Subject: Powered hand for our loan pool

We run a group of limb-fitting centres. We own the hands that our wearers use, and our own technicians repair them at our cost. We need a left myoelectric prosthetic hand with five separately powered digits, together with the short forearm unit that carries its supply. We expect to take 350 a year.

Wearers must be able to hold a card against the side of the index finger, pinch small things and wrap the hand round a bottle. We ask for 19.6 N in the key pinch and 10.8 N in the precision grip. People also lean on the knuckle end of the palm, with up to 100 N. A grip must hold if the battery runs flat. From open to shut, no digit should take longer than 1.5 s unloaded.

From wrist face to middle fingertip we can accept 200 mm, and 90 mm across the palm without the thumb. The forearm unit may be 100 mm long. Everything together, without the glove, should stay under 720 g. It is worn indoors and out under our 1.5 mm silicone glove, and never under water.

It must fit our standard 50 mm quick-disconnect wrist (plug 35 mm across and 22 mm long, under a 39 mm ring) with its four-pole coaxial contact. Our sockets clamp on a 54 mm round. Two skin electrodes, 27 x 18 x 9.5 mm, go into the socket wall on 150 mm of lead. Supply is 7.4 V, and the motors together may be rated at 7.5 W. One charge should last a 16-hour day with 500 grips.

Digits are what gets broken. A technician should change a finger in 20 minutes with hand tools. We are aiming at £5,000 for the complete unit and £350 for a spare finger.

The designer's answer:

**What the grips ask of a knuckle**

The brief gives me forces at the fingertip, so I begin with levers. I put the knuckle and middle joint of a long finger 46 mm apart along the motor, and the pad's working point 38 mm beyond the middle joint. If one motor bends both joints, it works against both levers. With the finger nearly straight, that is 80 mm at the knuckle plus 1.09 x 38 mm through the coupling, 121 mm in all. Holding 10.8 N then takes 1.31 Nm. The thumb's pad is 77 mm from its knuckle, so 19.6 N asks for 1.51 Nm.

The 7.5 W limit leaves about 1.5 W a digit. I take a 10 mm coreless motor of that rating, and a shorter 0.75 W one for the little finger, which makes 6.75 W.

**Where the motor goes**

Five motors could lie in the palm and pull the fingers by cords. But then every finger change means rigging cords through a knuckle, and the buyer pays for that bench time. I put each motor in its own first segment, so that a broken finger comes off whole.

The 64:1 gearmotor is 42 mm long. With a worm in line with it, the worm and its bearings would sit over the knuckle and push the motor about 15 mm toward the tip. The hand would grow from 182 to about 197 mm, and the longer thumb would pinch with only some 16 N. A 1:1 mitre pair turns the drive through a right angle instead, and the worm stands upright 11 mm behind the knuckle. The motor then ends 7.5 mm short of the middle joint.

The worm runs round a fixed wheel in the finger's base, at 25:1. I choose a worm over spur gears because the grip must hold without current, and spur gears would need a brake in each digit. Its lead angle is atan(0.6/7) = 4.9°, which locks while friction stays above about 0.08. Greased steel on bronze lies not far above that, so I mark it for testing.

The motor gives 3.06 mNm at 0.94 A. Through 1600:1, at an assumed 20% efficiency, that is 0.98 Nm, or 8 N at the pad of a nearly straight finger. This is less than the precision grip. So the fingers close and lock, and the thumb squeezes against them. With its 91:1 head, 0.94 A would give 1.39 Nm, or 18 N, which is 8% short of the key pinch. So the board lets the thumb's motor take 1.02 A: 3.32 mNm x 91 x 25 x 20% = 1.51 Nm, or 19.6 N. Free speed is 21,000 rpm / 1600 = 79°/s, so a finger's 90° takes 1.1 s. The thumb's 60° at 55°/s takes as long.

The locked finger puts 1.31 Nm / 7.5 mm = 175 N on the wheel's teeth, and the thumb up to 201 N. If one nearly straight finger meets the thumb's whole 19.6 N, its wheel takes 19.6 N x 121 mm / 7.5 mm = 316 N. That rules out a plastic wheel 4 mm wide. I use phosphor bronze, throated by the hob so that the thread bears across the whole face, against a hardened and polished steel worm. Flanged bronze bushes take the thrust both ways. The bracket round all this is milled from aluminium 7075, because its lower limb is only 2.35 mm thick.

**The second joint**

A second motor in each finger would break the power limit, and a rigid link would have to find a way past the motor. A 0.6 mm braided loop passes under it easily. It is clamped in the fixed wheel, runs over a cam and a roller, and closes the middle joint by 1.09° for each degree of the knuckle. At 10.8 N it pulls 10.8 x 38 / 6.15 = 67 N over two strands good for 450 N each. A cord cannot push, so a spring straightens the joint, with 2 N open and 4.6 N shut. A screw under the rubber pad sets the cord's length. The pad peels off by hand for that.

**A thumb that changes the grip**

The key grip and the bottle need the thumb in different places. Another 1.5 W motor would bring the total to 8.25 W, so the wearer turns the thumb by hand through 95°. Five disc springs clamp the pivot with 294 N, which gives about 1 Nm of friction. In the key grip the pad lies 31 mm off the swivel axis. Even if all 19.6 N acted about that axis, it would ask for only 0.61 Nm. The friction washer is keyed to the carrier, so swivelling cannot loosen the screw.

**350 hands, but 1,400 fingers**

The price aim splits the processes. Chassis, fairing, shells, thumb foot and carrier are needed once a hand, in awkward shapes, so I have them sintered in PA12 without tooling. Finger bases, tubes, hoods, links and tip cores repeat, and are moulded. Bases and links are glass-filled because they hold loaded pins. The thumb's link comes from the finger link's mould with a changed slide. Index, middle and thumb share one tube. The ring finger's tube is 2 mm shorter and the little finger's 8 mm, and each needs its own tool, which is a cost I accept.

The palm is a ribbed chassis with a 46 mm neck. It carries the knuckle fairing, the board and two shells 1.6 mm thick. Four M3 screws, one of them in the thumb foot, hold it to the wrist plug through an acetal collar. Leaning 100 N, about 104 mm from the plug's face, makes 10.4 Nm. If the hand tilts on the edge of the plug's 39 mm ring, the most loaded screw sees about 180 N. These screws end in metal inserts, as nylon threads would creep and let the clamping go.

A 54 mm aluminium tube 85 mm long holds the coupling and, behind it, an 800 mAh battery, the charging socket and the plugs. It is turned from thick-walled tube, which needs no tool.

**Leads, current and stalls**

Each motor has two 0.6 mm leads. They cross the knuckle in slots in the base's cheeks, gripped by a rubber sleeve on either side so that only the slack between them moves. There are no encoders. The board reads each motor's current and cuts it a tenth of a second after a stall, so each finger stops where it meets the object. The glove keeps dirt off the hand, so I add no seals there. The charging socket in the forearm has no cap, and needs one unless the glove reaches over it, which I must ask the buyer. Rain and cold outdoors are to be tested.

**Building and mending**

A digit is built on its bracket: bushes, worm and shaft, bevels, motor, then the base with its wheel, the tube, the tip and the hood. The bases plug into the fairing, the thumb follows, and the fairing is screwed to the chassis. Then come the palm shell, wrist, board, back shell and panel.

To change a finger, the technician takes out two panel screws, three shell screws and the finger's one M3 screw, and pulls a plug. Index and middle are the same spare. For the battery, the socket comes off its clamp and two screws free the tube's floor.

**Against the brief**

- Card, small things and bottle, through the glove: to be tested with wearers.
- Key pinch 19.6 N: to be tested. The thumb has 19.6 N by calculation, with nothing to spare; it rests on the 20% efficiency and leaves out the glove's stiffness. The force measured at the thumb's pad with the glove on sets the final limit of its motor, and before release the present head must be cleared for the torque that this takes: by calculation 9% more than at 0.94 A, without the glove.
- Precision grip 10.8 N: to be tested. The thumb has 19.6 N by calculation, but it rests on the 20% efficiency and on the fingers' lock. The test must include one finger alone against the thumb, with up to 316 N on its wheel's teeth.
- Leaning, 100 N: to be tested; the wrist screws are lightly loaded, as 180 N is 36 MPa in an M3. The sintered chassis is unproven, and so are the inserts' hold in it and the clamping that is left once the acetal collar has crept.
- Grip held without power: to be tested, with grease and vibration.
- Closing in 1.5 s: 1.1 s by calculation, to be tested with springs and glove.
- Length 200 mm: met, 182 mm with the fingers open. Palm 90 mm: met, 80.4 mm. Forearm unit 100 mm: met, 87 mm with its floor.
- Mass 720 g: estimated at 645 g, of which motors, wrist, battery and electrodes make 255 g; to be weighed.
- Wrist, electrodes and their leads: met in size, if the plug's 22 mm include its ring, which I must ask the buyer. The 50 mm wrist has four poles and a plug 35 mm across, drawn 22 mm long with its 39 mm ring. If the 22 mm begin below the ring, the forearm tube must grow by up to 8 mm, to 95 mm with its floor. The electrodes are 27 x 18 x 9.5 mm, on 150 mm of lead.
- 54 mm clamp: met in size, to be tried with a socket's clamp, which must slide on freely. There is room on the 23 mm between the charging socket and the floor's screws. Pan heads would stand out 1.8 mm on either side, and the clamp would have to open to 57.7 mm to pass them. So the tube's wall, 1.5 mm thick round the battery, has 3 mm round the floor, and the heads lie in counterbores, about 0.15 mm below its surface.
- 7.4 V and 7.5 W: met, with 6.75 W rated. Stalls draw more for a tenth of a second.
- A day's charge: to be tested. The board's 20 mA takes 320 of the 800 mAh in 16 hours, which leaves about 25 J a grip, less what the electrodes draw.
- Finger change in 20 minutes: to be timed; six screws and a plug. The panel and shell screws cut their own thread in nylon, which will wear with many changes. Their five posts need metal inserts and machine screws, which aren't in the model yet. The thumb takes longer, since it is held between wrist collar and fairing.
- £5,000 and £350: not costed; quotes for 350 hands a year must settle both before release. Sintering the single pieces, sharing moulds and parts, and the hand-set thumb serve them.

The little finger is the weak one, with 0.62 Nm and about 6 N at its pad. The forearm tube is not grounded, so static discharge needs a test too.

design.py (build123d, millimetres) builds the pieces and their assembly, and ends with product, the parts list, where each made piece names the folder of its shop programs. Its other words: bodies: what moves as one, the first standing still; joins: how the copies of a body hold; joints: a tree, each at 0 in the pose drawn; after: joints that move first; holds_by: the pair that keeps a setting, or hand, or load; loose: taken away before the rest moves; stops: copies that meet at the end of a range; couples: gears, screws, belts and cables; springs: their two ends; cables: drawn only; order: each copy with the way it comes from, and how far; show: about six seconds of the product at work; stands: false if it is held, hung or bolted down; mounted: what a wall, door or bench holds; yearly: how many are made in a year; spec: the ratings, loads, sizes and flows of such a product; drives: what moves each axis; tools: tool points with their payload. Part 1 of 4:

FILE: design.py
"""Myoelectric prosthetic hand, left, with five powered digits, in the key grip on the end of its forearm tube."""

import functools
import math
from bisect import bisect
from itertools import accumulate

from build123d import *


# ---------------------------------------------------------------- layout
# Palm pieces: origin on the wrist face, x to the fingers, y to the back of the hand, z to the thumb side.
WRIST_HEIGHT = 40.2
FINGERS = {  # spindle x, y, z; spindle to middle joint; angle off the palm as drawn
    "index": (96.5, -6.5, 30, 46, 74),
    "middle": (98.5, -5, 7.5, 46, 91),
    "ring": (94, -6.5, -13, 44, 91),
    "little": (89, -8, -31, 38, 95),
}
OPEN_ANGLE, TRAVEL = 20, 90  # knuckle
TIP_OPEN, TIP_RATIO = 12, 1.09  # middle joint: its angle on the stop, and degrees for each of the knuckle; cam and guide pin keep to this within 5 degrees
SHUT_ANGLE = OPEN_ANGLE + TRAVEL
TIP_SHUT = TIP_OPEN + TIP_RATIO * TRAVEL
TIP_SPARE, THUMB_GIVE = 4, 8  # a middle joint could close so much further, so that the knuckle's stop takes the stall; all that the thumb's outer joint bends
TIP_STOP = TIP_SHUT + TIP_SPARE
SWIVEL_Y, SWIVEL_Z = -9, 17
SWIVEL_ANGLE, SWIVEL_FROM, SWIVEL_TRAVEL = 41, 0, 95  # from +z toward the palm
THUMB_X, THUMB_OUT, THUMB_LENGTH = 45, 14, 46  # spindle: along the swivel axis, and off it
THUMB_SEAT, THUMB_ANGLE, THUMB_TRAVEL = 107, 96, 60  # how its wheel is turned in the carrier; knuckle angle as drawn
DRAFT, LEAD_IN = 1, 0.25
KNURL, REAMED_FREE, DRILLED_FREE = 0.08, 0.03, 0.1  # over a pin's size: its knurl, and the hole that it turns in, in metal and in nylon
PRINT_PLAY = 0.15  # more room in sintered nylon than in moulded

# ---------------------------------------------------------------- drive of a digit
# Digit pieces: origin on the spindle, x along the motor, y to the back of the digit, z along the spindle.
MOTOR_Y, MOTOR_D, MOTOR_FACE = 15, 10, -3.5
MOTOR_LONG, MOTOR_SHORT = 42, 34.5  # with the three-stage head; the short one is in the little finger
NOSE_D, NOSE_PITCH, NOSE_LENGTH, AXLE_D, AXLE_FLAT, AXLE_LENGTH = 5.5, 0.5, 2, 2, 0.8, 5  # 10 mm planetary head
TAG_R, TAG_HEIGHT, MOTOR_END_ROOM = 2.5, 0.6, 1  # the solder tags lie on the motor's end, so that it fits the tube at any angle
MODULE, WHEEL_TEETH, PRESSURE_ANGLE, BACKLASH = 0.6, 25, 20, 0.04
WORM_PITCH_D, WORM_HALF, WORM_BORE, WORM_EDGE = 7, 3.5, 3, 0.8
LEAD = math.pi * MODULE
LEAD_ANGLE = math.degrees(math.atan(MODULE / WORM_PITCH_D))
WHEEL_R = MODULE * WHEEL_TEETH / 2
WORM_X = -(WHEEL_R + WORM_PITCH_D / 2)
WHEEL_WIDTH, CAM_R, SECTOR_TEETH = 4, 6.4, (-8, 2)  # first and last tooth, counted from the one that points to the wrist
THROAT_R, WHEEL_OUT_R = WORM_PITCH_D / 2 - MODULE, WHEEL_R + 1.5 * MODULE  # the teeth's tips wrap round the worm
ANCHOR_ANGLE, ANCHOR_R, ANCHOR_D, ANCHOR_SLIT, ANCHOR_LIP, CORD_D = 45, 3.9, 2.5, 1.3, 1, 0.6  # keyhole for the tendon's anchor, and the radius over which the cord leaves it
ANCHOR_WAIST, ANCHOR_GROOVE, ANCHOR_PRESS, ANCHOR_EDGE = 1.5, 1.1, 0.03, 0.2  # the waist's diameter and width: it squeezes the cord to 0.5 in the keyhole
SPINDLE_D, WHEEL_PIN_D, WHEEL_PIN_LENGTH, BOND_GAP = 2.5, 2, 12, 0.05
WHEEL_PINS = [(-1.85, -4.3), (-4.3, -2.4)]  # bonded in the wheel, they key it: the first in a finger's base, both in the thumb's carrier
BEVEL_MODULE, BEVEL_TEETH, BEVEL_FACE, BEVEL_FRONT, BEVEL_BACK, BEVEL_PLAY = 0.5, 16, 1.8, 2.8, 5.3, 0.04  # front and back from the apex
LOWER_JOURNAL, UPPER_JOURNAL, LOWER_SEAT, UPPER_SEAT = 2, 3.5, 3.5, 5
BUSH_FLANGE_D, BUSH_FLANGE, END_PLAY, RUNNING_PLAY, BUSH_GAP, WORM_PRESS = 5.8, 0.5, 0.05, 0.04, 0.03, 0.015
LIMB_IN = WORM_HALF + END_PLAY + BUSH_FLANGE
LOWER_LIMB, UPPER_LIMB, LIMB_END = -6.4, 8.6, -14.5
FRONT_LIMB, LUG_R, LUG_OUT, SLOT_HALF, SLOT_FLOOR, SLOT_END = -5.5, 2.7, 4.2, 2.15, -7.6, 7.8
GAP_FLOOR = -6.8  # the cheeks come close to the worm, which leaves the lower limb a neck of 3.1
SOCKET_R, SLEEVE_END, BOSS_BACK, MOTOR_PLAY = 5.85, 8, -5, 0.06
SEAM, FLANGE, FLANGE_R, FLANGE_LOW = 2.5, 0.8, 7, 3.6
WINDOW_HALF, WINDOW_LOW, LEAD_Z, LEAD_Y, GROMMET = 3.7, 8.4, 2.9, 10.2, (0.55, 1.15, 2.6)  # the grommet grips its lead: bore, outside, length
LEAD_D, LEAD_HOLE, LEAD_HOLE_AT = 0.6, 2, (-2.5, 9.4)  # a lead leaves the motor's window sideways
LINER_BORE = 1.2  # a rubber sleeve lines that hole
GROOVE_X, GROOVE_WIDTH, GROOVE_FLOOR, GROMMET_Y = -3.5, 1.2, 4.95, 4.2  # and runs under the hood to the spindle
ROOT_SCREW_Y, ROOT_SCREW_Z, ROOT_TAP = 5.6, 4.6, 4.6
HOOD_CENTRE, HOOD_R, HOOD_WALL, HOOD_LOW, HOOD_PIN, HOOD_PIN_HOLE = (-4.5, 7.5), 14.5, 1.05, 4, (-6.3, 7.4), 1.05  # its rim stays clear of the base
CUTTER_R = 1.25  # inside corners of the bracket

# ---------------------------------------------------------------- tube, tip link and pads
ROOT = SEAM + FLANGE
TUBE_R, TUBE_END_R, TUBE_LOW, TUBE_END_LOW, TUBE_CORNER, CUFF_END = 6.7, 5.85, 6.8, 7.2, 4, 9
LIP_END, LIP_TOP, LIP_HALF, BLISTER_END, BLISTER_HALF = 7.5, 11, 6.7, 14, 2.4
SIGHT_X, SIGHT_WIDTH, SIGHT_Y = 6.6, 1.4, 20.3  # slot in which the bracket's sleeve shows
JOINT_Y, JOINT_PIN_D, KNOB_R, KNOB_HALF, KNOB_EDGE = 14, 2, 7, 5.9, 3
SPRING_SLOT, TENDON_SLOT, SPRING_PIN, SMALL_PIN_D = 1.6, 2.2, (4.2, 2.7), 1  # half widths; the pin from the middle joint
ROLLER_BACK, ROLLER_Y, ROLLER_D, ROLLER_PIN_D, ROLLER_WIDTH, EAR_R, EAR_HALF = 8.5, 6.9, 3, 1.5, 4, 2.1, 3.6
ROLLER_BORE, TURN_ROOF = ROLLER_PIN_D + DRILLED_FREE, 12.3  # the roof over the guide pin with the finger shut
GUIDE_R, GUIDE_ANGLE, GUIDE_D = 5.2, -23, 2  # the tip link's pin: the tendon takes a round turn on it, and it stops the joint at both ends
FORK_PLAY, EAR_ROOM = 0.25, (12.9, -2.3, 4.3)
JOINT_BOSS_D, GUIDE_BOSS_D, BOSS_HALF = 6, 4.2, 8  # round both pins, on the outside of the fork
THUMB_STOP_HALF = 4.2
TIP_ROWS = [(-6, -6.2, 6.6, -7.5, 7.5, 3.6, 0), (3, -6.2, 7, -7.5, 7.5, 3.6, 0), (8, -5.8, 7, -7.1, 7.1, 3.2, 0),
            (15, -5.2, 6.7, -5.9, 5.9, 2.8, 0), (21, -4.7, 6.4, -5.7, 5.7, 2.6, 0), (27, -4.6, 6.4, -5.7, 5.7, 2.5, 0)]
PAD_START = TIP_ROWS[-1][0]
CORE_HALF, CORE_LOW, CORE_ROOF, CORE_TOP, CORE_FROM, CORE_SIGHT, CORE_TO, CORE_PLAY = 2.6, -2.8, 5, 6.6, 7.8, 16, 25.8, 0.08
CORE_SCREWS, CORE_SCREW_SEAT = [(13, 0.1), (17.2, 0.1)], -3.8
CORE_PIN, CORE_PIN_LENGTH, CORE_CEILING = (24.3, 2.7), 5, 5.8  # the spring is hooked on it, and swings up to the ceiling
SPIGOT_LOW, SPIGOT_TOP, SPIGOT_HALF, SPIGOT_LENGTH, SPIGOT_CORNER = -3.1, 1.5, 2.8, 6.5, 1
BARB, BARB_LENGTH = 0.5, 2.5  # all round the spigot's end: the pad snaps over it, and is peeled off by hand
# In a finger the spigot runs on as a tapering prong, the pad's hard core, with a channel for the tendon's screw; the thumb's short cap needs none
PRONG_LOW, PRONG_TOP, PRONG_HALF, PRONG_LENGTH, PRONG_CORNER, PRONG_CHANNEL = -3.05, -1.9, 2.3, 5.5, 0.5, 3.2  # heights, half width and corner are those at its end
# The tendon's loop ends in an eye that a screw under the pad draws forward: 1.5 mm each way, 3 degrees of the middle joint a turn
EYE_FROM, EYE_LENGTH, EYE_SIDE, EYE_TRAVEL, EYE_PLAY, EYE_TAP = 20.2, 9.5, 2.5, 1.5, 0.1, 6.2
EYE_TONGUE, EYE_HOLE, EYE_AT, EYE_SCREW_HOLE = (2.5, 1.2), 1, 1.2, 1.8  # length and thickness; the hole, and its place from the end
EYE_Y, SPIGOT_END = (SPIGOT_LOW + SPIGOT_TOP) / 2, PAD_START + SPIGOT_LENGTH
GATE_X, GATE_SPOT_D = SPIGOT_END - BARB_LENGTH / 2, 1.8  # the link's gate is drilled off below the barb's face
TIP_PIN, ROLLER_PIN = 2 * BOSS_HALF, 7  # lengths: joint and guide pin end flush with the bosses
PAD_ROWS = [(PAD_START, -4.3, 6, -5.3, 5.3, 2.4, 0), (30, -4.6, 5.6, -5.3, 5.3, 2.4, 0), (33, -5.7, 4, -5.2, 5.2, 2.4, 0),
            (36, -6.7, 1.7, -5.1, 5.1, 2.4, 0), (43.5, -7, -0.2, -5, 5, 2.3, 0)]
SHORT_PAD_ROWS = [PAD_ROWS[0], (29.5, -4.7, 5.5, -5.3, 5.3, 2.4, 0), (32.5, -5.8, 3.9, -5.2, 5.2, 2.4, 0), (40.5, -6.6, 2, -5.1, 5.1, 2.3, 0)]
CAP_ROWS = [(PAD_START, -4.3, 5.9, -5.3, 5.3, 2.4, 0), (29, -5.5, 5.6, -5.3, 5.3, 2.4, 0), (36, -6.6, 4.8, -5.2, 5.2, 2.4, 0)]
# The return spring, close-wound from hard-drawn wire, with a full loop at each end: 0.34 N/mm. It pulls 2 N on the open stop and 4.6 N shut
SPRING_D, SPRING_WIRE, SPRING_COILS, SPRING_FREE, SPRING_TENSION = 3, 0.4, 37, 19.6, 1.3  # free length inside the hooks; initial tension in newtons

# ---------------------------------------------------------------- finger base: origin on the spindle, x to the fingertips, y to the back
BASE_HALF, BASE_FOOT, BASE_FACE, BASE_CORNER, BASE_SINK = 7.25, -23.5, -7, 4, 1.5
CHEEK_R, CHEEK_IN, BASE_FLOOR, WHEEL_SLOT_END = 3.4, 4.35, -16.4, -10.5
FRONT_WALL = [(6, -5.7), (1, -4.3), (-0.8, -2.85), (-2.2, -2.35), (-4.3, -2.35), (-7, -4.8)]  # its inner face
THUMB_WALL = [*FRONT_WALL[:3], (-2.3, -1.9), (-3.6, -0.3), (-8, -0.7)]  # the same in the thumb's carrier
STOP_RIB, LAND_FROM, LAND_EDGE = 2.3, 2.3, 1.2  # open, the bracket's lower limb lands on two ribs; shut, its flange and the tube's lip on a land
TANG_END, TANG_DEPTH, TANG_HALF, TANG_SCREW, NUT_HALF, NUT_DEPTH = -32.3, 3.5, 4.5, -27.8, 2.8, 2.5  # the tang plugs into the fairing
FOOT_CORE = (-21.2, -18.6, -4, 2.6)  # x from and to, y, half width
# A slot in each cheek takes a lead's slack as a hanging loop, walled off from the worm. It passes over the spindle, and rises on a ramp to the foot
POCKET_Z, POCKET_WIDTH, POCKET_HUB, POCKET_FLOOR = 5.8, 1, 2.9, -2.5
RAMP_FROM, RAMP_ANGLE, RAMP_GROMMET = -11, 127, 8  # where it leaves the floor, its direction, and how far up it the grommet begins

# ---------------------------------------------------------------- palm
NECK_R, NECK_LENGTH, SHELL_WALL, GAP = 23, 10, 1.6, 0.25
SKIN_ROWS = [  # x, thumb side, little side, palm, back, fullness of back and palm
    (10.2, 23.6, -25, -23.8, 23.4, (2, 2.6)), (20, 29.4, -31, -23.6, 24.2, (2.2, 3.5)), (29, 34, -35.6, -21.4, 25, (2.4, 4.4)),
    (38, 37.4, -38.6, -16.8, 25.4, (2.7, 5.4)), (47, 39.4, -39.9, -15, 25.4, (3, 6)), (57, 40.2, -40.2, -15, 25, (3.3, 6)),
    (68, 40.2, -40.2, -15, 24.2, (3.6, 5.6)), (80, 39.8, -39.8, -14.6, 22.6, (3.7, 5)), (88, 38.9, -38.2, -14, 20.4, (3.7, 5)),
    (96, 36, -34, -13, 15, (3.5, 5))]
SPLIT_Y, BLOCK_X = 3, 62
THUMB_GAP, SHELL_CORNER = [(0, 6), (29, 6, 12), (37, 2, 12), (BLOCK_X, 1.5)], 1.5  # the palm shell's edge: x, z
THUMB_EDGE = [(0, 4.5), (53, 4.5, 6), (58, -9, 2), (90, -9)]  # the back shell's edge: x, y
BACK_SEAM = [(86, 45), (86, 24, 20), (89, 7, 20), (85, -13, 20), (79, -24, 10), (79, -45)]  # x, z
SIDE_SEAM, SIDE_SEAM_SHIFT = [(70.5, -30), (70.5, 5), (76, 6, 4), (81, 13, 15), (92, 22)], -7.5  # x, y beside the index; shifted beside the little finger
PANEL = [(13, -14, 3), (24, -21, 30), (44, -27.5, 30), (66, -27.5, 2), (66, 27.5, 2), (44, 27.5, 30), (24, 21, 30), (13, 14, 3)]  # x, z
PANEL_SCREW_X, PANEL_SCREW_Z, PANEL_SEAT, PANEL_POST = 61, 15, 22.4, 20.4
SHELL_TABS = [(45, 23.5, 16), (45, -23.5, 16), (17, 0, 18)]  # x, z, and the height of the post
PALM_BOSSES = [(36.5, -23.5), (52, -23.5), (58, -2)]  # x, z: their screws are reached through the panel's opening
SOCKET_TABS, TAB_HALF, BLOCK_SIDES = {"ring": 59, "little": 55}, 6.3, (-37.3, 37.2)  # where two sockets reach into the palm shell
SOCKET_PROUD, FINGER_PLAY, FINGER_SCREW_SEAT = 1, 0.3, 6.5
KNUCKLE_ROOM, KNUCKLE_WALL, KNUCKLE_HALF, KNUCKLE_REACH, KNUCKLE_LEAN, SIDE_WALL_Y = 23.7, 1.6, 8.9, 3, 20, -8
DIVIDERS = [(97, -14.5, 4.6, 74, 94.5), (95, -14.5, 2.4, 70, 92.5), (90, -15.5, 0, 0, 0)]  # end, face; the slot's width, start and end
DIVIDER_EDGE, SLOT_CORNER = 1, 0.8
PIVOT_WINDOW, PIVOT_PAD = (64.5, 69.5, 6), (72, 9.5, 1, 3)  # start, end, width; the raised rim round it: end, width, height, corner
SPINE_Y, SPINE_BACK, RIB_THICK = 4, 8.5, 3
RIBS = [(-3, -3, 54, -11), (-14.5, -18.5, 58.7, -25)]  # z at the neck and at the end, the end, the edge
BACK_RIBS = [[(9, 13), (20, 20.6), (58, 20.6), (62, 22.5), (69.5, 22.5), (69.5, 25.5), (60, 27), (42, 27), (9, 20)],
             [(9, -13), (20, -20.3), (58, -20.3), (58, -25), (20, -25), (9, -20)]]  # beside the board: x, z
BACK_RIB_TOP = 15.5
SPINE = [(9, -21), (30, -30), (40, -34.5), (57.5, -34.5, 2), (57.5, -26), (66, -25.2, 2), (66, -18.6, 2), (62, -18.6), (62, -7), (69.5, -7, 2), (69.5, 25.5), (60, 27), (42, 27), (9, 20)]  # x, z
ARMS, ARM_HALF, ARM_LOW = [(42, -9.3), (43, -30.5)], 3.7, -9.5  # two arms of the fairing reach back under the spine: x, z of their screws
LAP_SCREWS = [(66, 19), (66, -2.8), (62.5, -21.9), *ARMS]  # x, z
SPINE_SLOTS = [(18, -8.5, 12, 6), (57, 6.5, 6, 5)]  # ways for the leads and their plugs: x, z, length, width
BOARD = [(21, -17.5, 1), (27, -20, 3), (56.5, -20, 1), (56.5, 20, 1), (27, 20, 3), (21, 15, 1)]  # x, z
BOARD_Y, BOARD_THICK, BOARD_HOLE, BOARD_SCREWS = 11, 1.2, 2.4, [(25.5, 12.5), (44, -17.3), (44, 17.3)]
MOTOR_SOCKET_X, MOTOR_SOCKET_FIRST, MOTOR_SOCKET_STEP, MOTOR_SOCKET_PITCH = 53.4, 11.7, 5.8, 1.2  # JST ACH, 2 A
MOTOR_SOCKET_Z = {name: MOTOR_SOCKET_FIRST - k * MOTOR_SOCKET_STEP for k, name in enumerate(("index", "thumb", "middle", "ring", "little"))}
BOARD_REST = (28.5, -8.5)  # a post that takes the push on the wrist lead's plug
WRIST_SOCKET, SWITCH_SOCKET, SOCKET_PITCH = (25.9, -9), (25.2, 6.4), 2  # x, z; Molex Pico-Lock 2.0 with two contacts of 6.5 A for each pole, and JST PH
SIGNAL_SOCKET, SIGNAL_PITCH = (24.6, 1.1), 1  # x, z; JST SH for the two electrodes' signals
WRIST_BOLT_R, WRIST_BORE, INSERT_LENGTH, POST_D, PILOT = 12, 13, 5, 6, 1.7  # the bore passes the wrist lead's plug
SWITCH_Y, SWITCH_Z, SWITCH_BODY, SWITCH_WINDOW, SWITCH_TRAVEL = -20.6, -0.6, (6, 4.6, 10), (5.8, 6.4), 2
FOOT_R, FOOT_BACK, FOOT_SIDE, FOOT_SCREW = 13.6, 4.5, 6.2, (5, 9, 17.5)
FOOT_HOLES, FOOT_HOLE_D, SCOOP_VENT = (85, 145), 3, (2, 20, 25.5)  # two holes from the foot's wrist face into its track: their angles; a vent beside the thumb: d, x, z
STOP_RADII, STOP_HEIGHT, STOP_ANGLE, STOP_PLAY = (8, 11), 3, 50, 0.3  # the carrier's lug, which ends the swivel in the foot's track
PIVOT_D, PIVOT_FROM = 4, 54
STUB_D, STUB_SQUARE, STUB_FROM, STUB_HOLE, FACE_RELIEF = 9, 7, 5.4, 4.4, (14, 0.3)  # the carrier's stub turns in the foot, and its square end takes the friction washer along
WASHER_D, WASHER, WASHER_SEAT, PIVOT_NUT = 12, 1.9, 7, (7, 3.2, 2)  # the nut: flats, their height, and how deep it lies in the carrier
DISC_SPRING, DISC_SPRINGS = (4.2, 10, 0.5, 0.56), 5  # DIN 2093: bore, outside, thickness, fitted height; in series
PIVOT_SEAT = WASHER_SEAT - WASHER - DISC_SPRINGS * DISC_SPRING[3]

# ---------------------------------------------------------------- thumb carrier: x along the swivel axis, y outward
CARRIER_FROM, CARRIER_TO, CARRIER_NECK_R, CARRIER_FLOOR, POCKET_HALF, HEAD_HALF, HEAD_CORNER = 10, 61.4, 11.3, 19, 7.5, 6.6, 2.4
CARRIER_ROWS = [(15, -10.6, 13.6, -11, 11, 3, 0), (26, -10.2, 15.8, -10.6, 10.6, 3.6, 0), (37, -9.8, 18.5, -10, 10, 4.2, 0), (42.5, -9.6, 18.5, -9.6, 9.6, 4.2, 0)]
POST_R, POCKET_BACK = 9.4, -6.5
LOOP_X, LOOP_FLOOR, LOOP_GROMMET = (28, 41.8), -2.5, 33.6  # the slots for the thumb's leads, and where the grommets begin
DUCT_D, DUCT_X, DUCT_END = 1.8, 32.4, (-11, 1)  # from there to the carrier's back: y, z
GUARD_THICK, GUARD_WEB, GUARD_SCREW, GUARD_HOLE = 0.61, (-11, -1.5), (-18.5, 1), 2
GUARD_SIGHTS, GUARD_SIGHT_D = [(-3.4, -2.4), (-6.4, -2.4)], 1.5  # two small holes in each wing
GUARD_WING = [(2.4, -0.8, 1.5), (0.5, 2.1, 1), (-17, 7, 5), (-23.5, -1.5, 2.5)]

# ---------------------------------------------------------------- wrist and forearm
COLLAR_D, COLLAR_LENGTH, COLLAR_GROOVE, COLLAR_GROOVE_SIZE, COLLAR_EDGE, COLLAR_RECESS = 56, 10, 4, (0.8, 0.5), 2, 1
PLUG_D, PLUG_LENGTH, PLUG_RING_D, PLUG_BALLS, COUPLING_D, COUPLING_LENGTH = 35, 22, 39, 20, 50, 26  # standard 50 mm quick-disconnect wrist
ARM_D, ARM_LENGTH, ARM_WALL, ARM_BAND, ARM_BAND_D = 54, 85, 1.5, (17, 25), 55
BAND_RIBS, BAND_GROOVE = 144, 0.25  # the band's straight knurl
BATTERY_PLAY, BATTERY_TAPE = 1, 1  # foam, in which the cell can swell
JACK_AT, JACK_HOLE = -60, 8.2  # the charging socket, on the back of the forearm
BATTERY, FLOOR_RIM, FLOOR_DEPTH, FLOOR_WALL, CRADLE = (36, 34, 14), 2, 9, 2.5, 22
ARM_END_BORE, FLOOR_SCREW_SEAT = 48, 25  # round the floor the tube is thick enough to sink its screws' heads, so that the socket's clamp slides over them; the radius on which they bear
ELECTRODE, ELECTRODE_AT, LEAD_OUT_R, FLOOR_GROMMET = (9.5, 27, 18), (-92, 38), 20, (1.5, 4, 6, 1)  # grommet: bore, groove, outside, lip
ARM_PLUG, ARM_PLUG_AT, ARM_PLUG_IN, ARM_PLUG_GRIP = (8, 4, 7), (5, 9.5), 3, 0.04  # four keyed plugs on the back of the coaxial plug
CARD, CARD_AT, CARD_TURN, CARD_AWAY = (86, 60, 0.4), (145, -19), -21, 100


# ================================================================ shapes that several pieces use
def polar(r, angle):
    return (r * math.cos(math.radians(angle)), r * math.sin(math.radians(angle)))


def turned(point, angle):
    c, s = polar(1, angle)
    return (point[0] * c - point[1] * s, point[0] * s + point[1] * c)


def outline(corners):
    """A face through corners (x, y), or (x, y, radius) where they are rounded."""
    with BuildSketch() as face:
        Polygon(*[c[:2] for c in corners], align=None)
        for x, y, radius in (c for c in corners if len(c) > 2):
            fillet(face.vertices().sort_by_distance((x, y, 0))[0], radius)
    return face.sketch


def prism(face, axis, low, high):
    """The face drawn along an axis from low to high. Its own axes are y, z along "X"; x, z along "Y"; x, y along "Z"."""
    plane = {"X": Plane.YZ.offset(low), "Y": Plane.XZ.offset(-high), "Z": Plane.XY.offset(low)}[axis]
    return Solid.extrude(plane * face.face(), plane.z_dir * (high - low))


def drafted(face, half, draft=DRAFT):
    """The face drawn to both sides of the parting plane z = 0, with draft."""
    middle = face.face().outer_wire()
    end = middle.offset_2d(-half * math.tan(math.radians(draft)), kind=Kind.INTERSECTION)
    return Solid.make_loft([Pos(0, 0, -half) * end, middle, Pos(0, 0, half) * end], ruled=True)


def sector(inner, outer, first, last):
    """A part of a ring, from one angle to the other."""
    with BuildSketch() as face:
        with BuildLine():
            arcs = [CenterArc((0, 0), r, first, last - first) for r in (inner, outer)]
            for end in (0, 1):
                Line(arcs[0] @ end, arcs[1] @ end)
        make_face()
    return face.sketch


def rod(d, start, end):
    way = Vector(end) - Vector(start)
    return Solid.make_cylinder(d / 2, way.length, Plane(start, z_dir=way))


def block(x, y, z):
    return Solid.make_box(x[1] - x[0], y[1] - y[0], z[1] - z[0], Plane((x[0], y[0], z[0])))


def mouth(d, x, y, z):
    """The lead-in of a hole along z, on the face at that height."""
    return Solid.make_cone(d / 2, d / 2 + LEAD_IN + 0.5, LEAD_IN + 0.5, Plane((x, y, z - LEAD_IN)))


def arch(half, low, centre, corner, lean=0.0):
    """A section across a digit, in (y, z): half a circle about y = centre, on a foot with round corners whose sole rises by lean to each side."""
    rise = half * math.tan(math.radians(lean))
    with BuildSketch() as face:
        with BuildLine():
            ThreePointArc((centre, half), (centre + half, 0), (centre, -half))
            Polyline((centre, -half), (low + rise, -half), *([(low, 0)] if lean else []), (low + rise, half), (centre, half))
        make_face()
        fillet([v for v in face.vertices() if v.X < centre - 0.01 and abs(v.Y) > 0.01], corner)
    return face.sketch


def tapered(first, x0, second, x1):
    """A straight loft along x between two sections in (y, z)."""
    return Solid.make_loft([Plane.YZ.offset(x) * face.face().outer_wire() for face, x in ((first, x0), (second, x1))], ruled=True)


def blade(x0, x1, y, half, draft=DRAFT):
    """A core of rectangular section that is drawn out toward x0: y and half are its sizes at its tip x1."""
    more = abs(x1 - x0) * math.tan(math.radians(draft))
    ends = [outline([(y[0] - k, -half - k), (y[1] + k, -half - k), (y[1] + k, half + k), (y[0] - k, half + k)]) for k in (more, 0)]
    return tapered(ends[0], x0, ends[1], x1)


def section(x, y0, y1, z0, z1, n, mid, slope):
    """The outline across x: y0 to y1 wide at height mid, z0 to z1 high; n is its fullness above and below, slope its draft."""
    y, half, edges = (y0 + y1) / 2, (y1 - y0) / 2, []
    for high, power in zip((z1 - mid, z0 - mid), n):
        lean = min(slope * abs(high), 0.6 * half)
        turns = [k * math.pi / 400 for k in range(401)]
        rise = [abs(math.sin(t)) ** (2 / power) if 0 < k < 400 else 0 for k, t in enumerate(turns)]
        fine = [Vector(x, y + (half - lean * r) * math.copysign(abs(math.cos(t)) ** (2 / power), math.cos(t)), mid + high * r) for t, r in zip(turns, rise)]
        run = [0, *accumulate((b - a).length for a, b in zip(fine, fine[1:]))]
        spots = [(bisect(run, s := run[-1] * k / 12) - 1, s) for k in range(1, 12)]
        points = [fine[0], *(fine[i] + (fine[i + 1] - fine[i]) * ((s - run[i]) / (run[i + 1] - run[i])) for i, s in spots), fine[-1]]
        ways = [Vector(0, -lean, way * high).normalized() * (run[-1] / 12) for way in (1, -1)]
        edges.append(Edge.make_spline(points, ways, parameters=list(range(13)), scale=False))
    return Wire(edges)


def closing(row, depth, how):
    """Rows that close an end over depth: as a "dome", or as a barrel about "z"."""
    x, y0, y1, z0, z1, n, mid = row
    y, rows = (y0 + y1) / 2, []
    for f in (0.12, 0.2, 0.3, 0.4, 0.5, 0.6, 0.7, 0.8, 0.87, 0.93, 0.97, 0.99, 1):
        fz = f if how == "dome" else 1 - (1 - f) ** 4 * 0.3
        rows.append((x + depth * (1 - math.sqrt(1 - f * f)), y + (y0 - y) * f, y + (y1 - y) * f, mid + (z0 - mid) * fz, mid + (z1 - mid) * fz, n, mid))
    return rows


def even(rows, count):
    """Rows at even steps, on curves that pass through the given ones and never overshoot them."""
    flat = [(*r[:5], *(r[5] if isinstance(r[5], tuple) else (r[5], r[5])), r[6]) for r in rows]
    steps = [math.hypot(b[0] - a[0], max(abs(v - u) for u, v in zip(a[1:5], b[1:5]))) for a, b in zip(flat, flat[1:])]
    rates = [[(v - u) / h for u, v in zip(a, b)] for a, b, h in zip(flat, flat[1:], steps)]
    slopes = [rates[0], *([2 * p * q / (p + q) if p * q > 0 else 0 for p, q in zip(a, b)] for a, b in zip(rates, rates[1:])), rates[-1]]
    out = []
    for i in range(count):
        s, k = i * sum(steps) / (count - 1), 0
        while k < len(steps) - 1 and s > steps[k]:
            s, k = s - steps[k], k + 1
        t, h = s / steps[k], steps[k]
        r = [(1 + 2 * t) * (1 - t) ** 2 * a + t * (1 - t) ** 2 * h * p + t * t * (3 - 2 * t) * b + t * t * (t - 1) * h * q
             for a, b, p, q in zip(flat[k], flat[k + 1], slopes[k], slopes[k + 1])]
        out.append((*r[:5], (r[5], r[6]), r[7]))
    return out


def body(rows, wall=0.0, start=None, end=None, draft=1.5, count=18, at=Plane.XY):
    """A smooth solid along x through rows (x, y0, y1, z0, z1, n, mid). With wall: the room inside it, which runs past both ends."""
    if wall:
        near = [(rows[max(k - 1, 0)], rows[min(k + 1, len(rows) - 1)]) for k in range(len(rows))]
        rows = [(r[0], *(r[i] + wall * math.hypot(1, (b[i] - a[i]) / (b[0] - a[0])) * (1 if i % 2 else -1) for i in range(1, 5)), *r[5:]) for r, (a, b) in zip(rows, near)]
        rows = [(rows[0][0] - 0.5, *rows[0][1:]), *rows[1:-1], (rows[-1][0] + 0.5, *rows[-1][1:])]
    if start:
        rows = closing(rows[0], start[0], start[1]) + rows[1:]
    if end:
        rows = rows[:-1] + closing(rows[-1], -end[0], end[1])[::-1]
    return Solid.make_loft([at * section(*r, math.tan(math.radians(draft))) for r in even(rows, count)])


def flank(module, teeth, thinner, radii):
    """Half the angle of an involute tooth, in radians, at each of the radii."""
    pitch, alpha = module * teeth / 2, math.radians(PRESSURE_ANGLE)
    involute = lambda a: math.tan(a) - a
    base = pitch * math.cos(alpha)
    return [(math.pi * module / 2 - thinner) / (2 * pitch) + involute(alpha) - involute(math.acos(min(base / r, 1))) for r in radii]


def toothed(teeth, radii, angles):
    """A ring of teeth, the first on +x: each flank is an arc through three radii at their half angles."""
    edges = []
    for k in range(teeth):
        left, right, following = ([polar(r, (k + step) * 360 / teeth + side * math.degrees(a)) for r, a in zip(radii, angles)] for step, side in ((0, -1), (0, 1), (1, -1)))
        edges += [Edge.make_three_point_arc(*left), Edge.make_line(left[2], right[2]), Edge.make_three_point_arc(*right[::-1]), Edge.make_line(right[0], following[0])]
    return Wire(edges)


# ================================================================ the drive of a digit
SECTOR_FROM, SECTOR_TO = (180 + (k + side / 2) * 360 / WHEEL_TEETH for k, side in zip(SECTOR_TEETH, (-1, 1)))


def wheel_rim():
    """The wheel before its teeth are cut: a sector on the tendon's cam."""
    with BuildSketch() as rim:
        Circle(WHEEL_OUT_R)
        Polygon((0, 0), *[polar(20, SECTOR_FROM + (SECTOR_TO - SECTOR_FROM) * k / 4) for k in range(5)], align=None, mode=Mode.INTERSECT)
        Circle(CAM_R)
        fillet([v for v in rim.vertices() if abs(math.hypot(v.X, v.Y) - CAM_R) < 0.01], ANCHOR_SLIT / 2)
    return rim.sketch


def tooth_gap(z):
    """The gap that the worm's thread rolls out at that height over the wheel's middle; it opens toward +x."""
    slope, rise, pitch = math.tan(math.radians(PRESSURE_ANGLE)), LEAD / math.tau, WORM_PITCH_D / 2
    floor, top, flanks = math.sqrt((pitch + 1.25 * MODULE) ** 2 - z * z), THROAT_R - 0.2, []
    for side in (1, -1):
        points = []
        for u in (floor + (top - floor) * k / 4 for k in range(5)):  # from the worm's axis
            r = math.hypot(u, z)
            thread_at = side * (LEAD / 4 + BACKLASH / 2 + (pitch - r) * slope) + rise * math.atan2(z, u)
            touch = (u - pitch) / (side * slope * u / r + rise * z / r ** 2)
            points.append(Vector(*turned((-WORM_X - u, touch), math.degrees((thread_at - touch) / WHEEL_R)), 0))
        flanks.append([points[0].normalized() * (-WORM_X - floor - 0.02), *points])
    left, right = flanks
    return Pos(0, 0, z) * Wire([Edge.make_line(*left[:2]), Edge.make_spline(left[1:]), Edge.make_line(left[-1], right[-1]),
                                Edge.make_spline(right[:0:-1]), Edge.make_line(right[1], right[0]), Edge.make_line(right[0], left[0])])


def make_worm_wheel():
    """Throated, in hard-drawn CuSn8: a hob of the worm's size is plunged in, so that the thread bears on a line across the whole face."""
    gap = Solid.make_loft([tooth_gap(k * (WHEEL_WIDTH / 2 + 0.05) / 3) for k in range(-3, 4)])
    with BuildPart() as wheel:
        with BuildSketch() as side:
            add(wheel_rim())
            with PolarLocations(ANCHOR_R, 1, ANCHOR_ANGLE):
                Circle(ANCHOR_D / 2, mode=Mode.SUBTRACT)
                Rectangle(CAM_R, ANCHOR_SLIT, align=(Align.MIN, Align.CENTER), mode=Mode.SUBTRACT)
            fillet(side.vertices().sort_by_distance((*turned((CAM_R, -ANCHOR_SLIT / 2), ANCHOR_ANGLE), 0))[0], ANCHOR_LIP)
        extrude(amount=WHEEL_WIDTH / 2, both=True)
        Torus(-WORM_X, THROAT_R, mode=Mode.SUBTRACT)
        with PolarLocations(0, SECTOR_TEETH[1] - SECTOR_TEETH[0] + 2, SECTOR_FROM, SECTOR_TO - SECTOR_FROM, endpoint=True):
            add(gap, mode=Mode.SUBTRACT)
        Hole(SPINDLE_D / 2)
        add(mouth(SPINDLE_D, 0, 0, WHEEL_WIDTH / 2), mode=Mode.SUBTRACT)
        with Locations(*WHEEL_PINS):
            Hole((WHEEL_PIN_D + BOND_GAP) / 2)
    return wheel.part


def make_tendon_anchor():
    """The tendon's loop lies round its waist."""
    with BuildPart() as anchor:
        Cylinder((ANCHOR_D + ANCHOR_PRESS) / 2, WHEEL_WIDTH)
        chamfer(anchor.edges().filter_by(GeomType.CIRCLE), ANCHOR_EDGE)
        add(ring(ANCHOR_WAIST, 2 * ANCHOR_D, -ANCHOR_GROOVE / 2, ANCHOR_GROOVE / 2), mode=Mode.SUBTRACT)
    return anchor.part


def make_worm():
    """Single start, right hand; the lead angle of 4.9 degrees locks the digit without current. Worm and mitre gears run in lithium grease with MoS2."""
    tip, root, slope = WORM_PITCH_D / 2 + MODULE, WORM_PITCH_D / 2 - 1.25 * MODULE, math.tan(math.radians(PRESSURE_ANGLE))
    width = lambda r: LEAD / 4 + (r - WORM_PITCH_D / 2) * slope
    groove = Plane.XZ * outline([(root, -width(root)), (tip + 0.2, -width(tip + 0.2)), (tip + 0.2, width(tip + 0.2)), (root, width(root))]).face()
    turn = Solid.sweep(groove, Wire([Edge.make_helix(LEAD, LEAD, WORM_PITCH_D / 2)]), is_frenet=True)
    with BuildPart() as worm:
        Cylinder(tip, 2 * WORM_HALF, rotation=(0, 0, 90))
        chamfer(worm.edges().filter_by(GeomType.CIRCLE), WORM_EDGE)
        for k in range(-3, 3):
            add(Pos(0, 0, k * LEAD) * turn, mode=Mode.SUBTRACT)
        Hole(WORM_BORE / 2)
    return worm.part


SHAFT_STEPS = [(LOWER_JOURNAL - RUNNING_PLAY, LOWER_LIMB, -WORM_HALF), (WORM_BORE + WORM_PRESS, -WORM_HALF, WORM_HALF),
               (UPPER_JOURNAL - RUNNING_PLAY, WORM_HALF, MOTOR_Y - BEVEL_BACK), (AXLE_D, MOTOR_Y - BEVEL_BACK, MOTOR_Y - BEVEL_FRONT)]  # d, from, to
SHAFT_LEAD_IN = 0.2


def make_worm_shaft():
    with BuildPart() as shaft:
        for d, low, high in SHAFT_STEPS:
            with Locations((0, 0, (low + high) / 2)):
                Cylinder(d / 2, high - low)
        rims = shaft.edges().filter_by(GeomType.CIRCLE).group_by(Axis.Z)
        chamfer([rims[k].sort_by(SortBy.RADIUS)[-1] for k in (0, 1, -1)], SHAFT_LEAD_IN)
        add(block((AXLE_FLAT, 2), (-2, 2), (SHAFT_STEPS[-1][1], MOTOR_Y)), mode=Mode.SUBTRACT)
    return shaft.part


def make_bevel_gear():
    """Mitre gear; the origin is the cone's apex. Its back is trimmed straight so that it leaves the mould."""
    pitch, s = BEVEL_MODULE * BEVEL_TEETH / 2, math.sqrt(0.5)
    heights = (-1.25 * BEVEL_MODULE, 0, BEVEL_MODULE)
    angles = [a / s for a in flank(BEVEL_MODULE, BEVEL_TEETH / s, 0.07, [pitch / s + h for h in heights])]
    slopes = [(pitch + h * s) / (pitch - h * s) for h in heights]
    rings = [Pos(0, 0, z) * toothed(BEVEL_TEETH, [z * k for k in slopes], angles) for z in (2, BEVEL_BACK + 0.2)]
    tip, toe = (pitch + BEVEL_MODULE * s, pitch - BEVEL_MODULE * s), 1 - BEVEL_FACE * s / pitch
    toe_sum = 2 * pitch * toe
    with BuildPart() as gear:
        with BuildSketch(Plane.XZ):
            Polygon((0, BEVEL_FRONT), (toe_sum - BEVEL_FRONT, BEVEL_FRONT), (toe_sum - 2.2, 2.2), (tip[0] - 0.1, 2.2), (tip[0] - 0.1, tip[1] + 0.1),
                    (2 * pitch - BEVEL_BACK, BEVEL_BACK), (0, BEVEL_BACK), align=None)
        revolve(axis=Axis.Z)
        add(Solid.make_loft(rings, ruled=True), mode=Mode.INTERSECT)
        with BuildSketch():
            Circle((AXLE_D + BEVEL_PLAY) / 2)
            with Locations((AXLE_FLAT + BEVEL_PLAY / 2, 0)):
                Rectangle(1, 3, align=(Align.MIN, Align.CENTER), mode=Mode.SUBTRACT)
        extrude(amount=BEVEL_BACK, mode=Mode.SUBTRACT)
        add(mouth(AXLE_D + BEVEL_PLAY, 0, 0, BEVEL_BACK), mode=Mode.SUBTRACT)
    return gear.part


BUSHES = {"upper": (UPPER_JOURNAL, UPPER_SEAT, UPPER_LIMB - LIMB_IN), "lower": (LOWER_JOURNAL, LOWER_SEAT, -LOWER_LIMB - LIMB_IN)}  # bore, seat, length
BUSH_LEAD_IN = 0.2


def bush(bore, seat, length):
    with BuildPart() as piece:
        with BuildSketch(Plane.XZ):
            r = (seat - BUSH_GAP) / 2
            Polygon((bore / 2, -BUSH_FLANGE), (BUSH_FLANGE_D / 2, -BUSH_FLANGE), (BUSH_FLANGE_D / 2, 0), (r, 0), (r, length - BUSH_LEAD_IN),
                    (r - BUSH_LEAD_IN, length), (bore / 2, length), align=None)
        revolve(axis=Axis.Z)
    return piece.part


def make_upper_bush():
    return bush(*BUSHES["upper"])


def make_lower_bush():
    return bush(*BUSHES["lower"])


def bracket_body():
    """The bracket behind its flange, seen along the motor."""
    return arch(SOCKET_R, LOWER_LIMB - 1, MOTOR_Y, 0.5)


def bracket_flange():
    return arch(FLANGE_R, LOWER_LIMB - 1, MOTOR_Y, 0.5)


BRACKET_SIDE = [  # round the three limbs and the lugs, seen along the spindle
    (FRONT_LIMB, MOTOR_Y + FLANGE_R + 1), (FRONT_LIMB, UPPER_LIMB, CUTTER_R), (LIMB_END, UPPER_LIMB, 0.8), (LIMB_END, LIMB_IN), (GAP_FLOOR, LIMB_IN, CUTTER_R),
    (GAP_FLOOR, -LIMB_IN, CUTTER_R), (LIMB_END, -LIMB_IN), (LIMB_END, LOWER_LIMB, 0.8), (-5, LOWER_LIMB, 0.8), (-3, -LUG_R, CUTTER_R), (LUG_R, -LUG_R, LUG_R),
    (LUG_R, FLANGE_LOW - 1, CUTTER_R), (ROOT, FLANGE_LOW), (ROOT, WINDOW_LOW - 1)]
BRACKET_STEP = [(-20, 11), (BOSS_BACK, 11, CUTTER_R), (BOSS_BACK, FLANGE_LOW), (10, FLANGE_LOW), (10, -12), (-20, -12)]  # where it is only as wide as its lugs


def bracket_window():
    return outline([(WINDOW_LOW, -WINDOW_HALF, CUTTER_R), (MOTOR_Y, -WINDOW_HALF), (MOTOR_Y, WINDOW_HALF), (WINDOW_LOW, WINDOW_HALF, CUTTER_R)])

def make_gear_bracket():
    axis = lambda x: (x, MOTOR_Y, 0)
    with BuildPart() as bracket:
        add(prism(bracket_body(), "X", LIMB_END, SEAM))
        add(prism(bracket_flange(), "X", SEAM, ROOT))
        add(prism(outline([*BRACKET_SIDE, (ROOT, BRACKET_SIDE[0][1])]), "Z", -10, 10), mode=Mode.INTERSECT)
        add(rod(2 * SOCKET_R, axis(ROOT), axis(SLEEVE_END)))
        for z in (LUG_OUT, -LUG_OUT - 5):
            add(prism(outline(BRACKET_STEP), "Z", z, z + 5), mode=Mode.SUBTRACT)
        add(rod(MOTOR_D + MOTOR_PLAY, axis(MOTOR_FACE), axis(SLEEVE_END)), mode=Mode.SUBTRACT)
        chamfer(bracket.edges().group_by(Axis.X)[-1], LEAD_IN)
        add(rod(NOSE_D, axis(FRONT_LIMB), axis(MOTOR_FACE)), mode=Mode.SUBTRACT)
        add(prism(bracket_window(), "X", MOTOR_FACE, SLEEVE_END), mode=Mode.SUBTRACT)
        with BuildSketch(Plane.YZ.offset(SLOT_FLOOR)):
            SlotCenterPoint((0, 0), (SLOT_END, 0), 2 * SLOT_HALF)
        extrude(amount=SLEEVE_END - SLOT_FLOOR, mode=Mode.SUBTRACT)
        add(rod(LOWER_SEAT, (WORM_X, LOWER_LIMB, 0), (WORM_X, 0, 0)), mode=Mode.SUBTRACT)
        add(rod(UPPER_SEAT, (WORM_X, 0, 0), (WORM_X, UPPER_LIMB, 0)), mode=Mode.SUBTRACT)
        Hole((SPINDLE_D + REAMED_FREE) / 2)
        add(mouth(SPINDLE_D + REAMED_FREE, 0, 0, LUG_OUT), mode=Mode.SUBTRACT)
        with Locations(HOOD_PIN):
            Hole(HOOD_PIN_HOLE / 2)
        for side in (1, -1):
            add(rod(LEAD_HOLE, (*LEAD_HOLE_AT, side * SLOT_HALF), (*LEAD_HOLE_AT, side * FLANGE_R)), mode=Mode.SUBTRACT)
            with BuildSketch(Plane.XY.offset(side * GROOVE_FLOOR)):
                SlotCenterPoint((GROOVE_X, FLANGE_LOW), (GROOVE_X, LEAD_HOLE_AT[1]), GROOVE_WIDTH)
            extrude(amount=side * FLANGE_R, mode=Mode.SUBTRACT)
            for size, depth in ((1.6, ROOT_TAP), (1.25, ROOT_TAP + 0.9)):
                add(rod(size, (ROOT - depth, ROOT_SCREW_Y, side * ROOT_SCREW_Z), (ROOT, ROOT_SCREW_Y, side * ROOT_SCREW_Z)), mode=Mode.SUBTRACT)
    return bracket.part


def hood_form(wall=0.0, past=0.0):
    """The hood's outside, or with wall its inside; the sides lean together toward the crown, for draft."""
    x, y = HOOD_CENTRE
    side = outline([(SEAM + 6, FLANGE_LOW - 6), (SEAM + 6, y + HOOD_R - wall), (x - HOOD_R + wall, y + HOOD_R - wall, HOOD_R - wall), (x - HOOD_R + wall, FLANGE_LOW - 6)])
    with BuildPart() as form:
        extrude(side, 10, both=True)
        for way in (1, -1):
            lean = (*polar(math.tan(math.radians(DRAFT)), 135), way)
            split(bisect_by=Plane((x - 3, y + 7, way * (FLANGE_R - wall)), z_dir=lean), keep=Keep.BOTTOM)
        crown = [e for e in form.edges() if abs(e.center().Z) > 3 and e.center().X < SEAM + 5 and e.center().Y > FLANGE_LOW - 5]
        fillet(crown, FLANGE_R - 0.4 - wall)
        add(block((-30, SEAM + past), (HOOD_LOW - past, 30), (-10, 10)), mode=Mode.INTERSECT)
    return form.part


def make_hood():
    with BuildPart() as hood:
        add(hood_form())
        add(hood_form(HOOD_WALL, 1), mode=Mode.SUBTRACT)
        with Locations(HOOD_PIN):
            Hole(SMALL_PIN_D / 2)
    return hood.part


# ================================================================ tubes
def motor_of(length):
    return MOTOR_LONG if length > 40 else MOTOR_SHORT


def tube_bore(length):
    """The room for sleeve, motor, leads and tendon, and for the wheel's cam: one core, drawn out at the root."""
    end, tip = MOTOR_FACE + motor_of(length) + MOTOR_END_ROOM, MOTOR_D / 2 + 0.08
    more = (end - ROOT + 1) * math.tan(math.radians(0.55))
    channel = [outline([(WINDOW_LOW - k, -3.5 - k, 1), (MOTOR_Y, -3.5 - k), (MOTOR_Y, 3.5 + k), (WINDOW_LOW - k, 3.5 + k, 1)]) for k in (more, 0)]
    with BuildPart() as bore:
        with BuildSketch(Plane((0, MOTOR_Y, 0))):
            Polygon((ROOT - 1, 0), (end, 0), (end, tip), (SLEEVE_END + 0.2, tip + more * 0.85), (SLEEVE_END + 0.2, SOCKET_R + 0.04), (ROOT - 1, SOCKET_R + 0.1), align=None)
        revolve(axis=Axis((0, MOTOR_Y, 0), (1, 0, 0)))
        add(tapered(channel[0], ROOT - 1, channel[1], end))
        add(blade(ROOT - 1, 6.1, (FLANGE_LOW - 1, WINDOW_LOW + 1), SLOT_HALF))
        add(prism(outline([(5, 5.4), (BLISTER_END - 2, WINDOW_LOW), (BLISTER_END - 2, 9), (5, 9)]), "Z", -1.2, 1.2))
        for side in (1, -1):
            add(rod(1.8, (ROOT - 1, ROOT_SCREW_Y, side * ROOT_SCREW_Z), (LIP_END, ROOT_SCREW_Y, side * ROOT_SCREW_Z)))
    return bore.part


def knob_slots(length):
    """The slots for the spring and for tendon and roller: one core, drawn out at the middle joint."""
    far = length + KNOB_R + 1
    with BuildPart() as slots:
        add(blade(far, length - 4, (WINDOW_LOW, JOINT_Y + KNOB_R + 1), SPRING_SLOT, 0.6))
        add(blade(far, length - ROLLER_BACK, (WINDOW_LOW, TURN_ROOF), SPRING_SLOT, 0.6))
        add(blade(far, length - ROLLER_BACK - 4, (ROLLER_Y - EAR_R - 1, WINDOW_LOW + 1.2), TENDON_SLOT - 0.1, 0.6))
    return slots.part


def guide_way():
    """Where the tip link's pin swings round the middle joint; the two ends are the joint's stops."""
    first, last, wires = GUIDE_ANGLE - TIP_OPEN, GUIDE_ANGLE - TIP_STOP, []
    for z, more in ((-8, 0.06), (0, -0.02), (8, 0.06)):
        r, inner = GUIDE_D / 2 + more, GUIDE_R - GUIDE_D / 2 - 0.15 - more
        a, b = turned((inner, r), first), turned((inner, -r), last)
        corners = [b, turned((GUIDE_R + 0.9 + more, -r), last), (-3.8 - more, -12), (12, -12), turned((12, r), first), a]
        wires.append(Pos(0, 0, z) * Wire([Edge.make_three_point_arc(a, polar(inner, (first + last) / 2), b), *(Edge.make_line(p, q) for p, q in zip(corners, corners[1:]))]))
    return Solid.make_loft(wires, ruled=True)


def tube_form(length):
    joint = Pos(length, JOINT_Y)
    ear = (length - ROLLER_BACK, ROLLER_Y)
    with BuildPart() as knob:
        with BuildSketch(Plane.XZ):
            add(outline([(0, -KNOB_HALF), (KNOB_R - 0.1, -KNOB_HALF, KNOB_EDGE), (KNOB_R, 0), (KNOB_R - 0.1, KNOB_HALF, KNOB_EDGE), (0, KNOB_HALF)]))
        revolve(axis=Axis.Z)
    with BuildPart() as form:
        add(tapered(arch(TUBE_R, TUBE_LOW + 0.1, MOTOR_Y, TUBE_CORNER, 1.5), ROOT, arch(TUBE_END_R - 0.1, TUBE_END_LOW, MOTOR_Y, TUBE_CORNER, 1.5), length - 0.5))
        add(prism(arch(FLANGE_R, TUBE_LOW, MOTOR_Y, TUBE_CORNER + 0.5, 1.5), "X", ROOT, CUFF_END))
        add(joint * knob.part)
        add(prism(outline([(FLANGE_LOW + 0.12, -LIP_HALF, 1.5), (FLANGE_LOW, 0), (FLANGE_LOW + 0.12, LIP_HALF, 1.5), (LIP_TOP, LIP_HALF), (LIP_TOP, -LIP_HALF)]), "X", ROOT, LIP_END))
        add(drafted(outline([(LIP_END - 1, FLANGE_LOW + 0.1), (LIP_END + 1.2, FLANGE_LOW + 0.1, 1.5), (BLISTER_END + 1, TUBE_LOW + 0.8), (LIP_END - 1, TUBE_LOW + 0.8)]), BLISTER_HALF))
        add(drafted(outline([(ear[0] - 3.8, 9.4), (ear[0] - 1.7, ear[1] - EAR_R, 1.6), (ear[0] + EAR_R, ear[1] - EAR_R, 1.6), (ear[0] + EAR_R, 9.4)]), EAR_HALF))
        add(joint * guide_way(), mode=Mode.SUBTRACT)
        add(block((SIGHT_X - SIGHT_WIDTH / 2, SIGHT_X + SIGHT_WIDTH / 2), (SIGHT_Y, 25), (-8, 8)), mode=Mode.SUBTRACT)
    return form.part


def tube_holes(length):
    """Cross holes, drilled after moulding: x, y, diameter."""
    return [(length, JOINT_Y, JOINT_PIN_D + DRILLED_FREE), (length + SPRING_PIN[0], JOINT_Y + SPRING_PIN[1], SMALL_PIN_D), (length - ROLLER_BACK, ROLLER_Y, ROLLER_PIN_D)]


def tube(length):
    with BuildPart() as piece:
        add(tube_form(length))
        add(tube_bore(length), mode=Mode.SUBTRACT)
        add(knob_slots(length), mode=Mode.SUBTRACT)
        for x, y, d in tube_holes(length):
            with Locations((x, y)):
                Hole(d / 2)
    return piece.part


def make_long_tube():
    return tube(FINGERS["middle"][3])


def make_ring_tube():
    return tube(FINGERS["ring"][3])


def make_little_tube():
    return tube(FINGERS["little"][3])


def make_roller():
    with BuildPart() as roller:
        Cylinder(ROLLER_D / 2, ROLLER_WIDTH)
        Hole(ROLLER_BORE / 2)
    return roller.part


def make_thumb_stop():
    """Fills the guide pin's way in the thumb's tube, all but the joint's small give; it hangs on the roller's pin. The origin is on the joint."""
    first, last, r = GUIDE_ANGLE - TIP_OPEN - THUMB_GIVE, GUIDE_ANGLE - TIP_STOP, GUIDE_D / 2
    ear = (-ROLLER_BACK, ROLLER_Y - JOINT_Y)
    heel = turned((GUIDE_R + 0.8, 0.1 - r), last)
    with BuildPart() as stop:
        with BuildSketch():
            Circle(KNOB_R)
            Circle(GUIDE_R - r, mode=Mode.SUBTRACT)
            Polygon(turned((2, -r), first), turned((2, 0.1 - r), last), heel, (heel[0] + 1.4, -12), (12, -12), turned((12, -r), first), align=None, mode=Mode.INTERSECT)
        extrude(amount=THUMB_STOP_HALF, both=True)
        with BuildSketch():
            add(outline([(-2.5, -4.6), (ear[0] - 1.7, ear[1] + 2.2, 1.6), (ear[0] - 1.7, ear[1] - 1.8, 1.6), (ear[0] + 1.7, ear[1] - 1.8, 3), (-2, -6.5)]))
        extrude(amount=ROLLER_WIDTH / 2 - PRINT_PLAY, both=True)
        with Locations(ear):
            Hole(ROLLER_PIN_D / 2 + PRINT_PLAY)
    return stop.part


# ================================================================ tip link: origin on the middle joint
def seat_section(more, low=SPIGOT_LOW, top=SPIGOT_TOP, half=SPIGOT_HALF, corner=SPIGOT_CORNER):
    """Across spigot or prong, and larger all round by more."""
    lean = math.tan(math.radians(1.5))
    low, top, half, corner = low - more, top + more, half + more, corner + more
    return outline([(low + half * lean, -half, corner), (low, 0), (low + half * lean, half, corner), (top - half * lean, half, corner), (top, 0), (top - half * lean, -half, corner)])


def spigot(play=0.0):
    """The pad's seat, with the barb on its end."""
    with BuildPart() as seat:
        add(prism(seat_section(play), "X", PAD_START - 1, SPIGOT_END - BARB_LENGTH))
        add(tapered(seat_section(BARB + play), SPIGOT_END - BARB_LENGTH - play, seat_section(play), SPIGOT_END + play))
    return seat.part


def prong_form(play=0.0):
    end = seat_section(play, PRONG_LOW, PRONG_TOP, PRONG_HALF, PRONG_CORNER)
    return tapered(seat_section(play), SPIGOT_END + play, end, SPIGOT_END + PRONG_LENGTH + play)


def prong():
    """Its channel is open to the back and widens toward the tip, where a slide is drawn out of it; screw and key go in the same way."""
    with BuildPart() as core:
        add(prong_form())
        for run in (0, PRONG_LENGTH):
            with BuildSketch(Plane.YZ.offset(SPIGOT_END + run)):
                SlotCenterPoint((EYE_Y + PRONG_CHANNEL / 2, 0), (EYE_Y, 0), PRONG_CHANNEL + 2 * run * math.tan(math.radians(0.6)))
        loft(ruled=True, mode=Mode.SUBTRACT)
    return core.part


def tip_form():
    with BuildPart() as form:
        add(body(TIP_ROWS, start=(6, "z"), count=24))
        add(spigot())
        for (x, y, _), size in zip(TIP_HOLES, (JOINT_BOSS_D, GUIDE_BOSS_D)):
            for way in (1, -1):
                add(Solid.make_cone(size / 2 + 0.7, size / 2, 3, Plane((x, y, way * (BOSS_HALF - 3)), z_dir=(0, 0, way))))
        for x, y in CORE_SCREWS:
            add(rod(3.3, (x, y, CORE_SCREW_SEAT), (x, y, -9)), mode=Mode.SUBTRACT)
            add(rod(1.8, (x, y, CORE_SCREW_SEAT), (x, y, 0)), mode=Mode.SUBTRACT)
            add(rod(1.25, (x, y, 0), (x, y, 9)), mode=Mode.SUBTRACT)
    return form.part


def eye_room(start, more=0.0):
    half = EYE_SIDE / 2 + EYE_PLAY
    return blade(start, EYE_FROM + EYE_LENGTH + EYE_TRAVEL + more, (EYE_Y - half, EYE_Y + half), half, 0.55)


def tip_room():
    """The fork's gap, the notch for the roller's ears and the seat of the core: one slide, drawn out at the joint."""
    r, half, lean = KNOB_R + FORK_PLAY + 0.05, KNOB_HALF + FORK_PLAY - 0.05, TIP_STOP - 90
    low = (r / math.cos(math.radians(lean)) + 12 * math.tan(math.radians(lean)), -12)
    side = outline([(-9, r + 0.2), (r * math.tan(math.radians(45 - lean / 2)), r, r), low, (-9, -12)])
    with BuildPart() as room:
        extrude(side, 8, both=True)
        for way in (1, -1):
            split(bisect_by=Plane((3, 0, way * half), z_dir=(math.tan(math.radians(0.6)), 0, way)), keep=Keep.BOTTOM)
        fillet([e for e in room.edges() if abs(e.center().Z) > 3 and e.center().X > -8 and e.center().Y > -11], KNOB_EDGE)
        add(blade(0, EAR_ROOM[0], (-10, EAR_ROOM[1]), EAR_ROOM[2], 0.6))
        add(blade(0, EAR_ROOM[0], (-5, 0), CORE_HALF + CORE_PLAY + 0.15, 0.6))
        add(blade(0, CORE_TO + CORE_PLAY, (CORE_LOW - CORE_PLAY, CORE_ROOF + CORE_PLAY), CORE_HALF + CORE_PLAY, 0.55))
        add(blade(0, CORE_SIGHT + CORE_PLAY, (0, 10), CORE_HALF + CORE_PLAY - 0.04, 0.55))
        add(eye_room(EYE_FROM, 0.1))
    return room.part


TIP_HOLES = [(0, 0, JOINT_PIN_D), (*polar(GUIDE_R, GUIDE_ANGLE), GUIDE_D)]  # drilled after moulding


def make_thumb_link():
    with BuildPart() as link:
        add(tip_form())
        add(tip_room(), mode=Mode.SUBTRACT)
        for x, y, d in TIP_HOLES:
            with Locations((x, y)):
                Hole(d / 2)
            add(mouth(d, x, y, BOSS_HALF), mode=Mode.SUBTRACT)
        add(rod(GATE_SPOT_D, (GATE_X, SPIGOT_TOP, 0), (GATE_X, SPIGOT_TOP + BARB, 0)), mode=Mode.SUBTRACT)
        add(Solid.make_cone(GATE_SPOT_D / 2, 0, 0.3 * GATE_SPOT_D, Plane((GATE_X, SPIGOT_TOP, 0), z_dir=(0, -1, 0))), mode=Mode.SUBTRACT)
    return link.part


def make_tip_link():
    """A finger's link is the thumb's with the prong and the hole for the tendon's screw."""
    with BuildPart() as link:
        add(make_thumb_link())
        add(prong())
        add(rod(EYE_SCREW_HOLE, (CORE_TO, EYE_Y, 0), (SPIGOT_END, EYE_Y, 0)), mode=Mode.SUBTRACT)
    return link.part
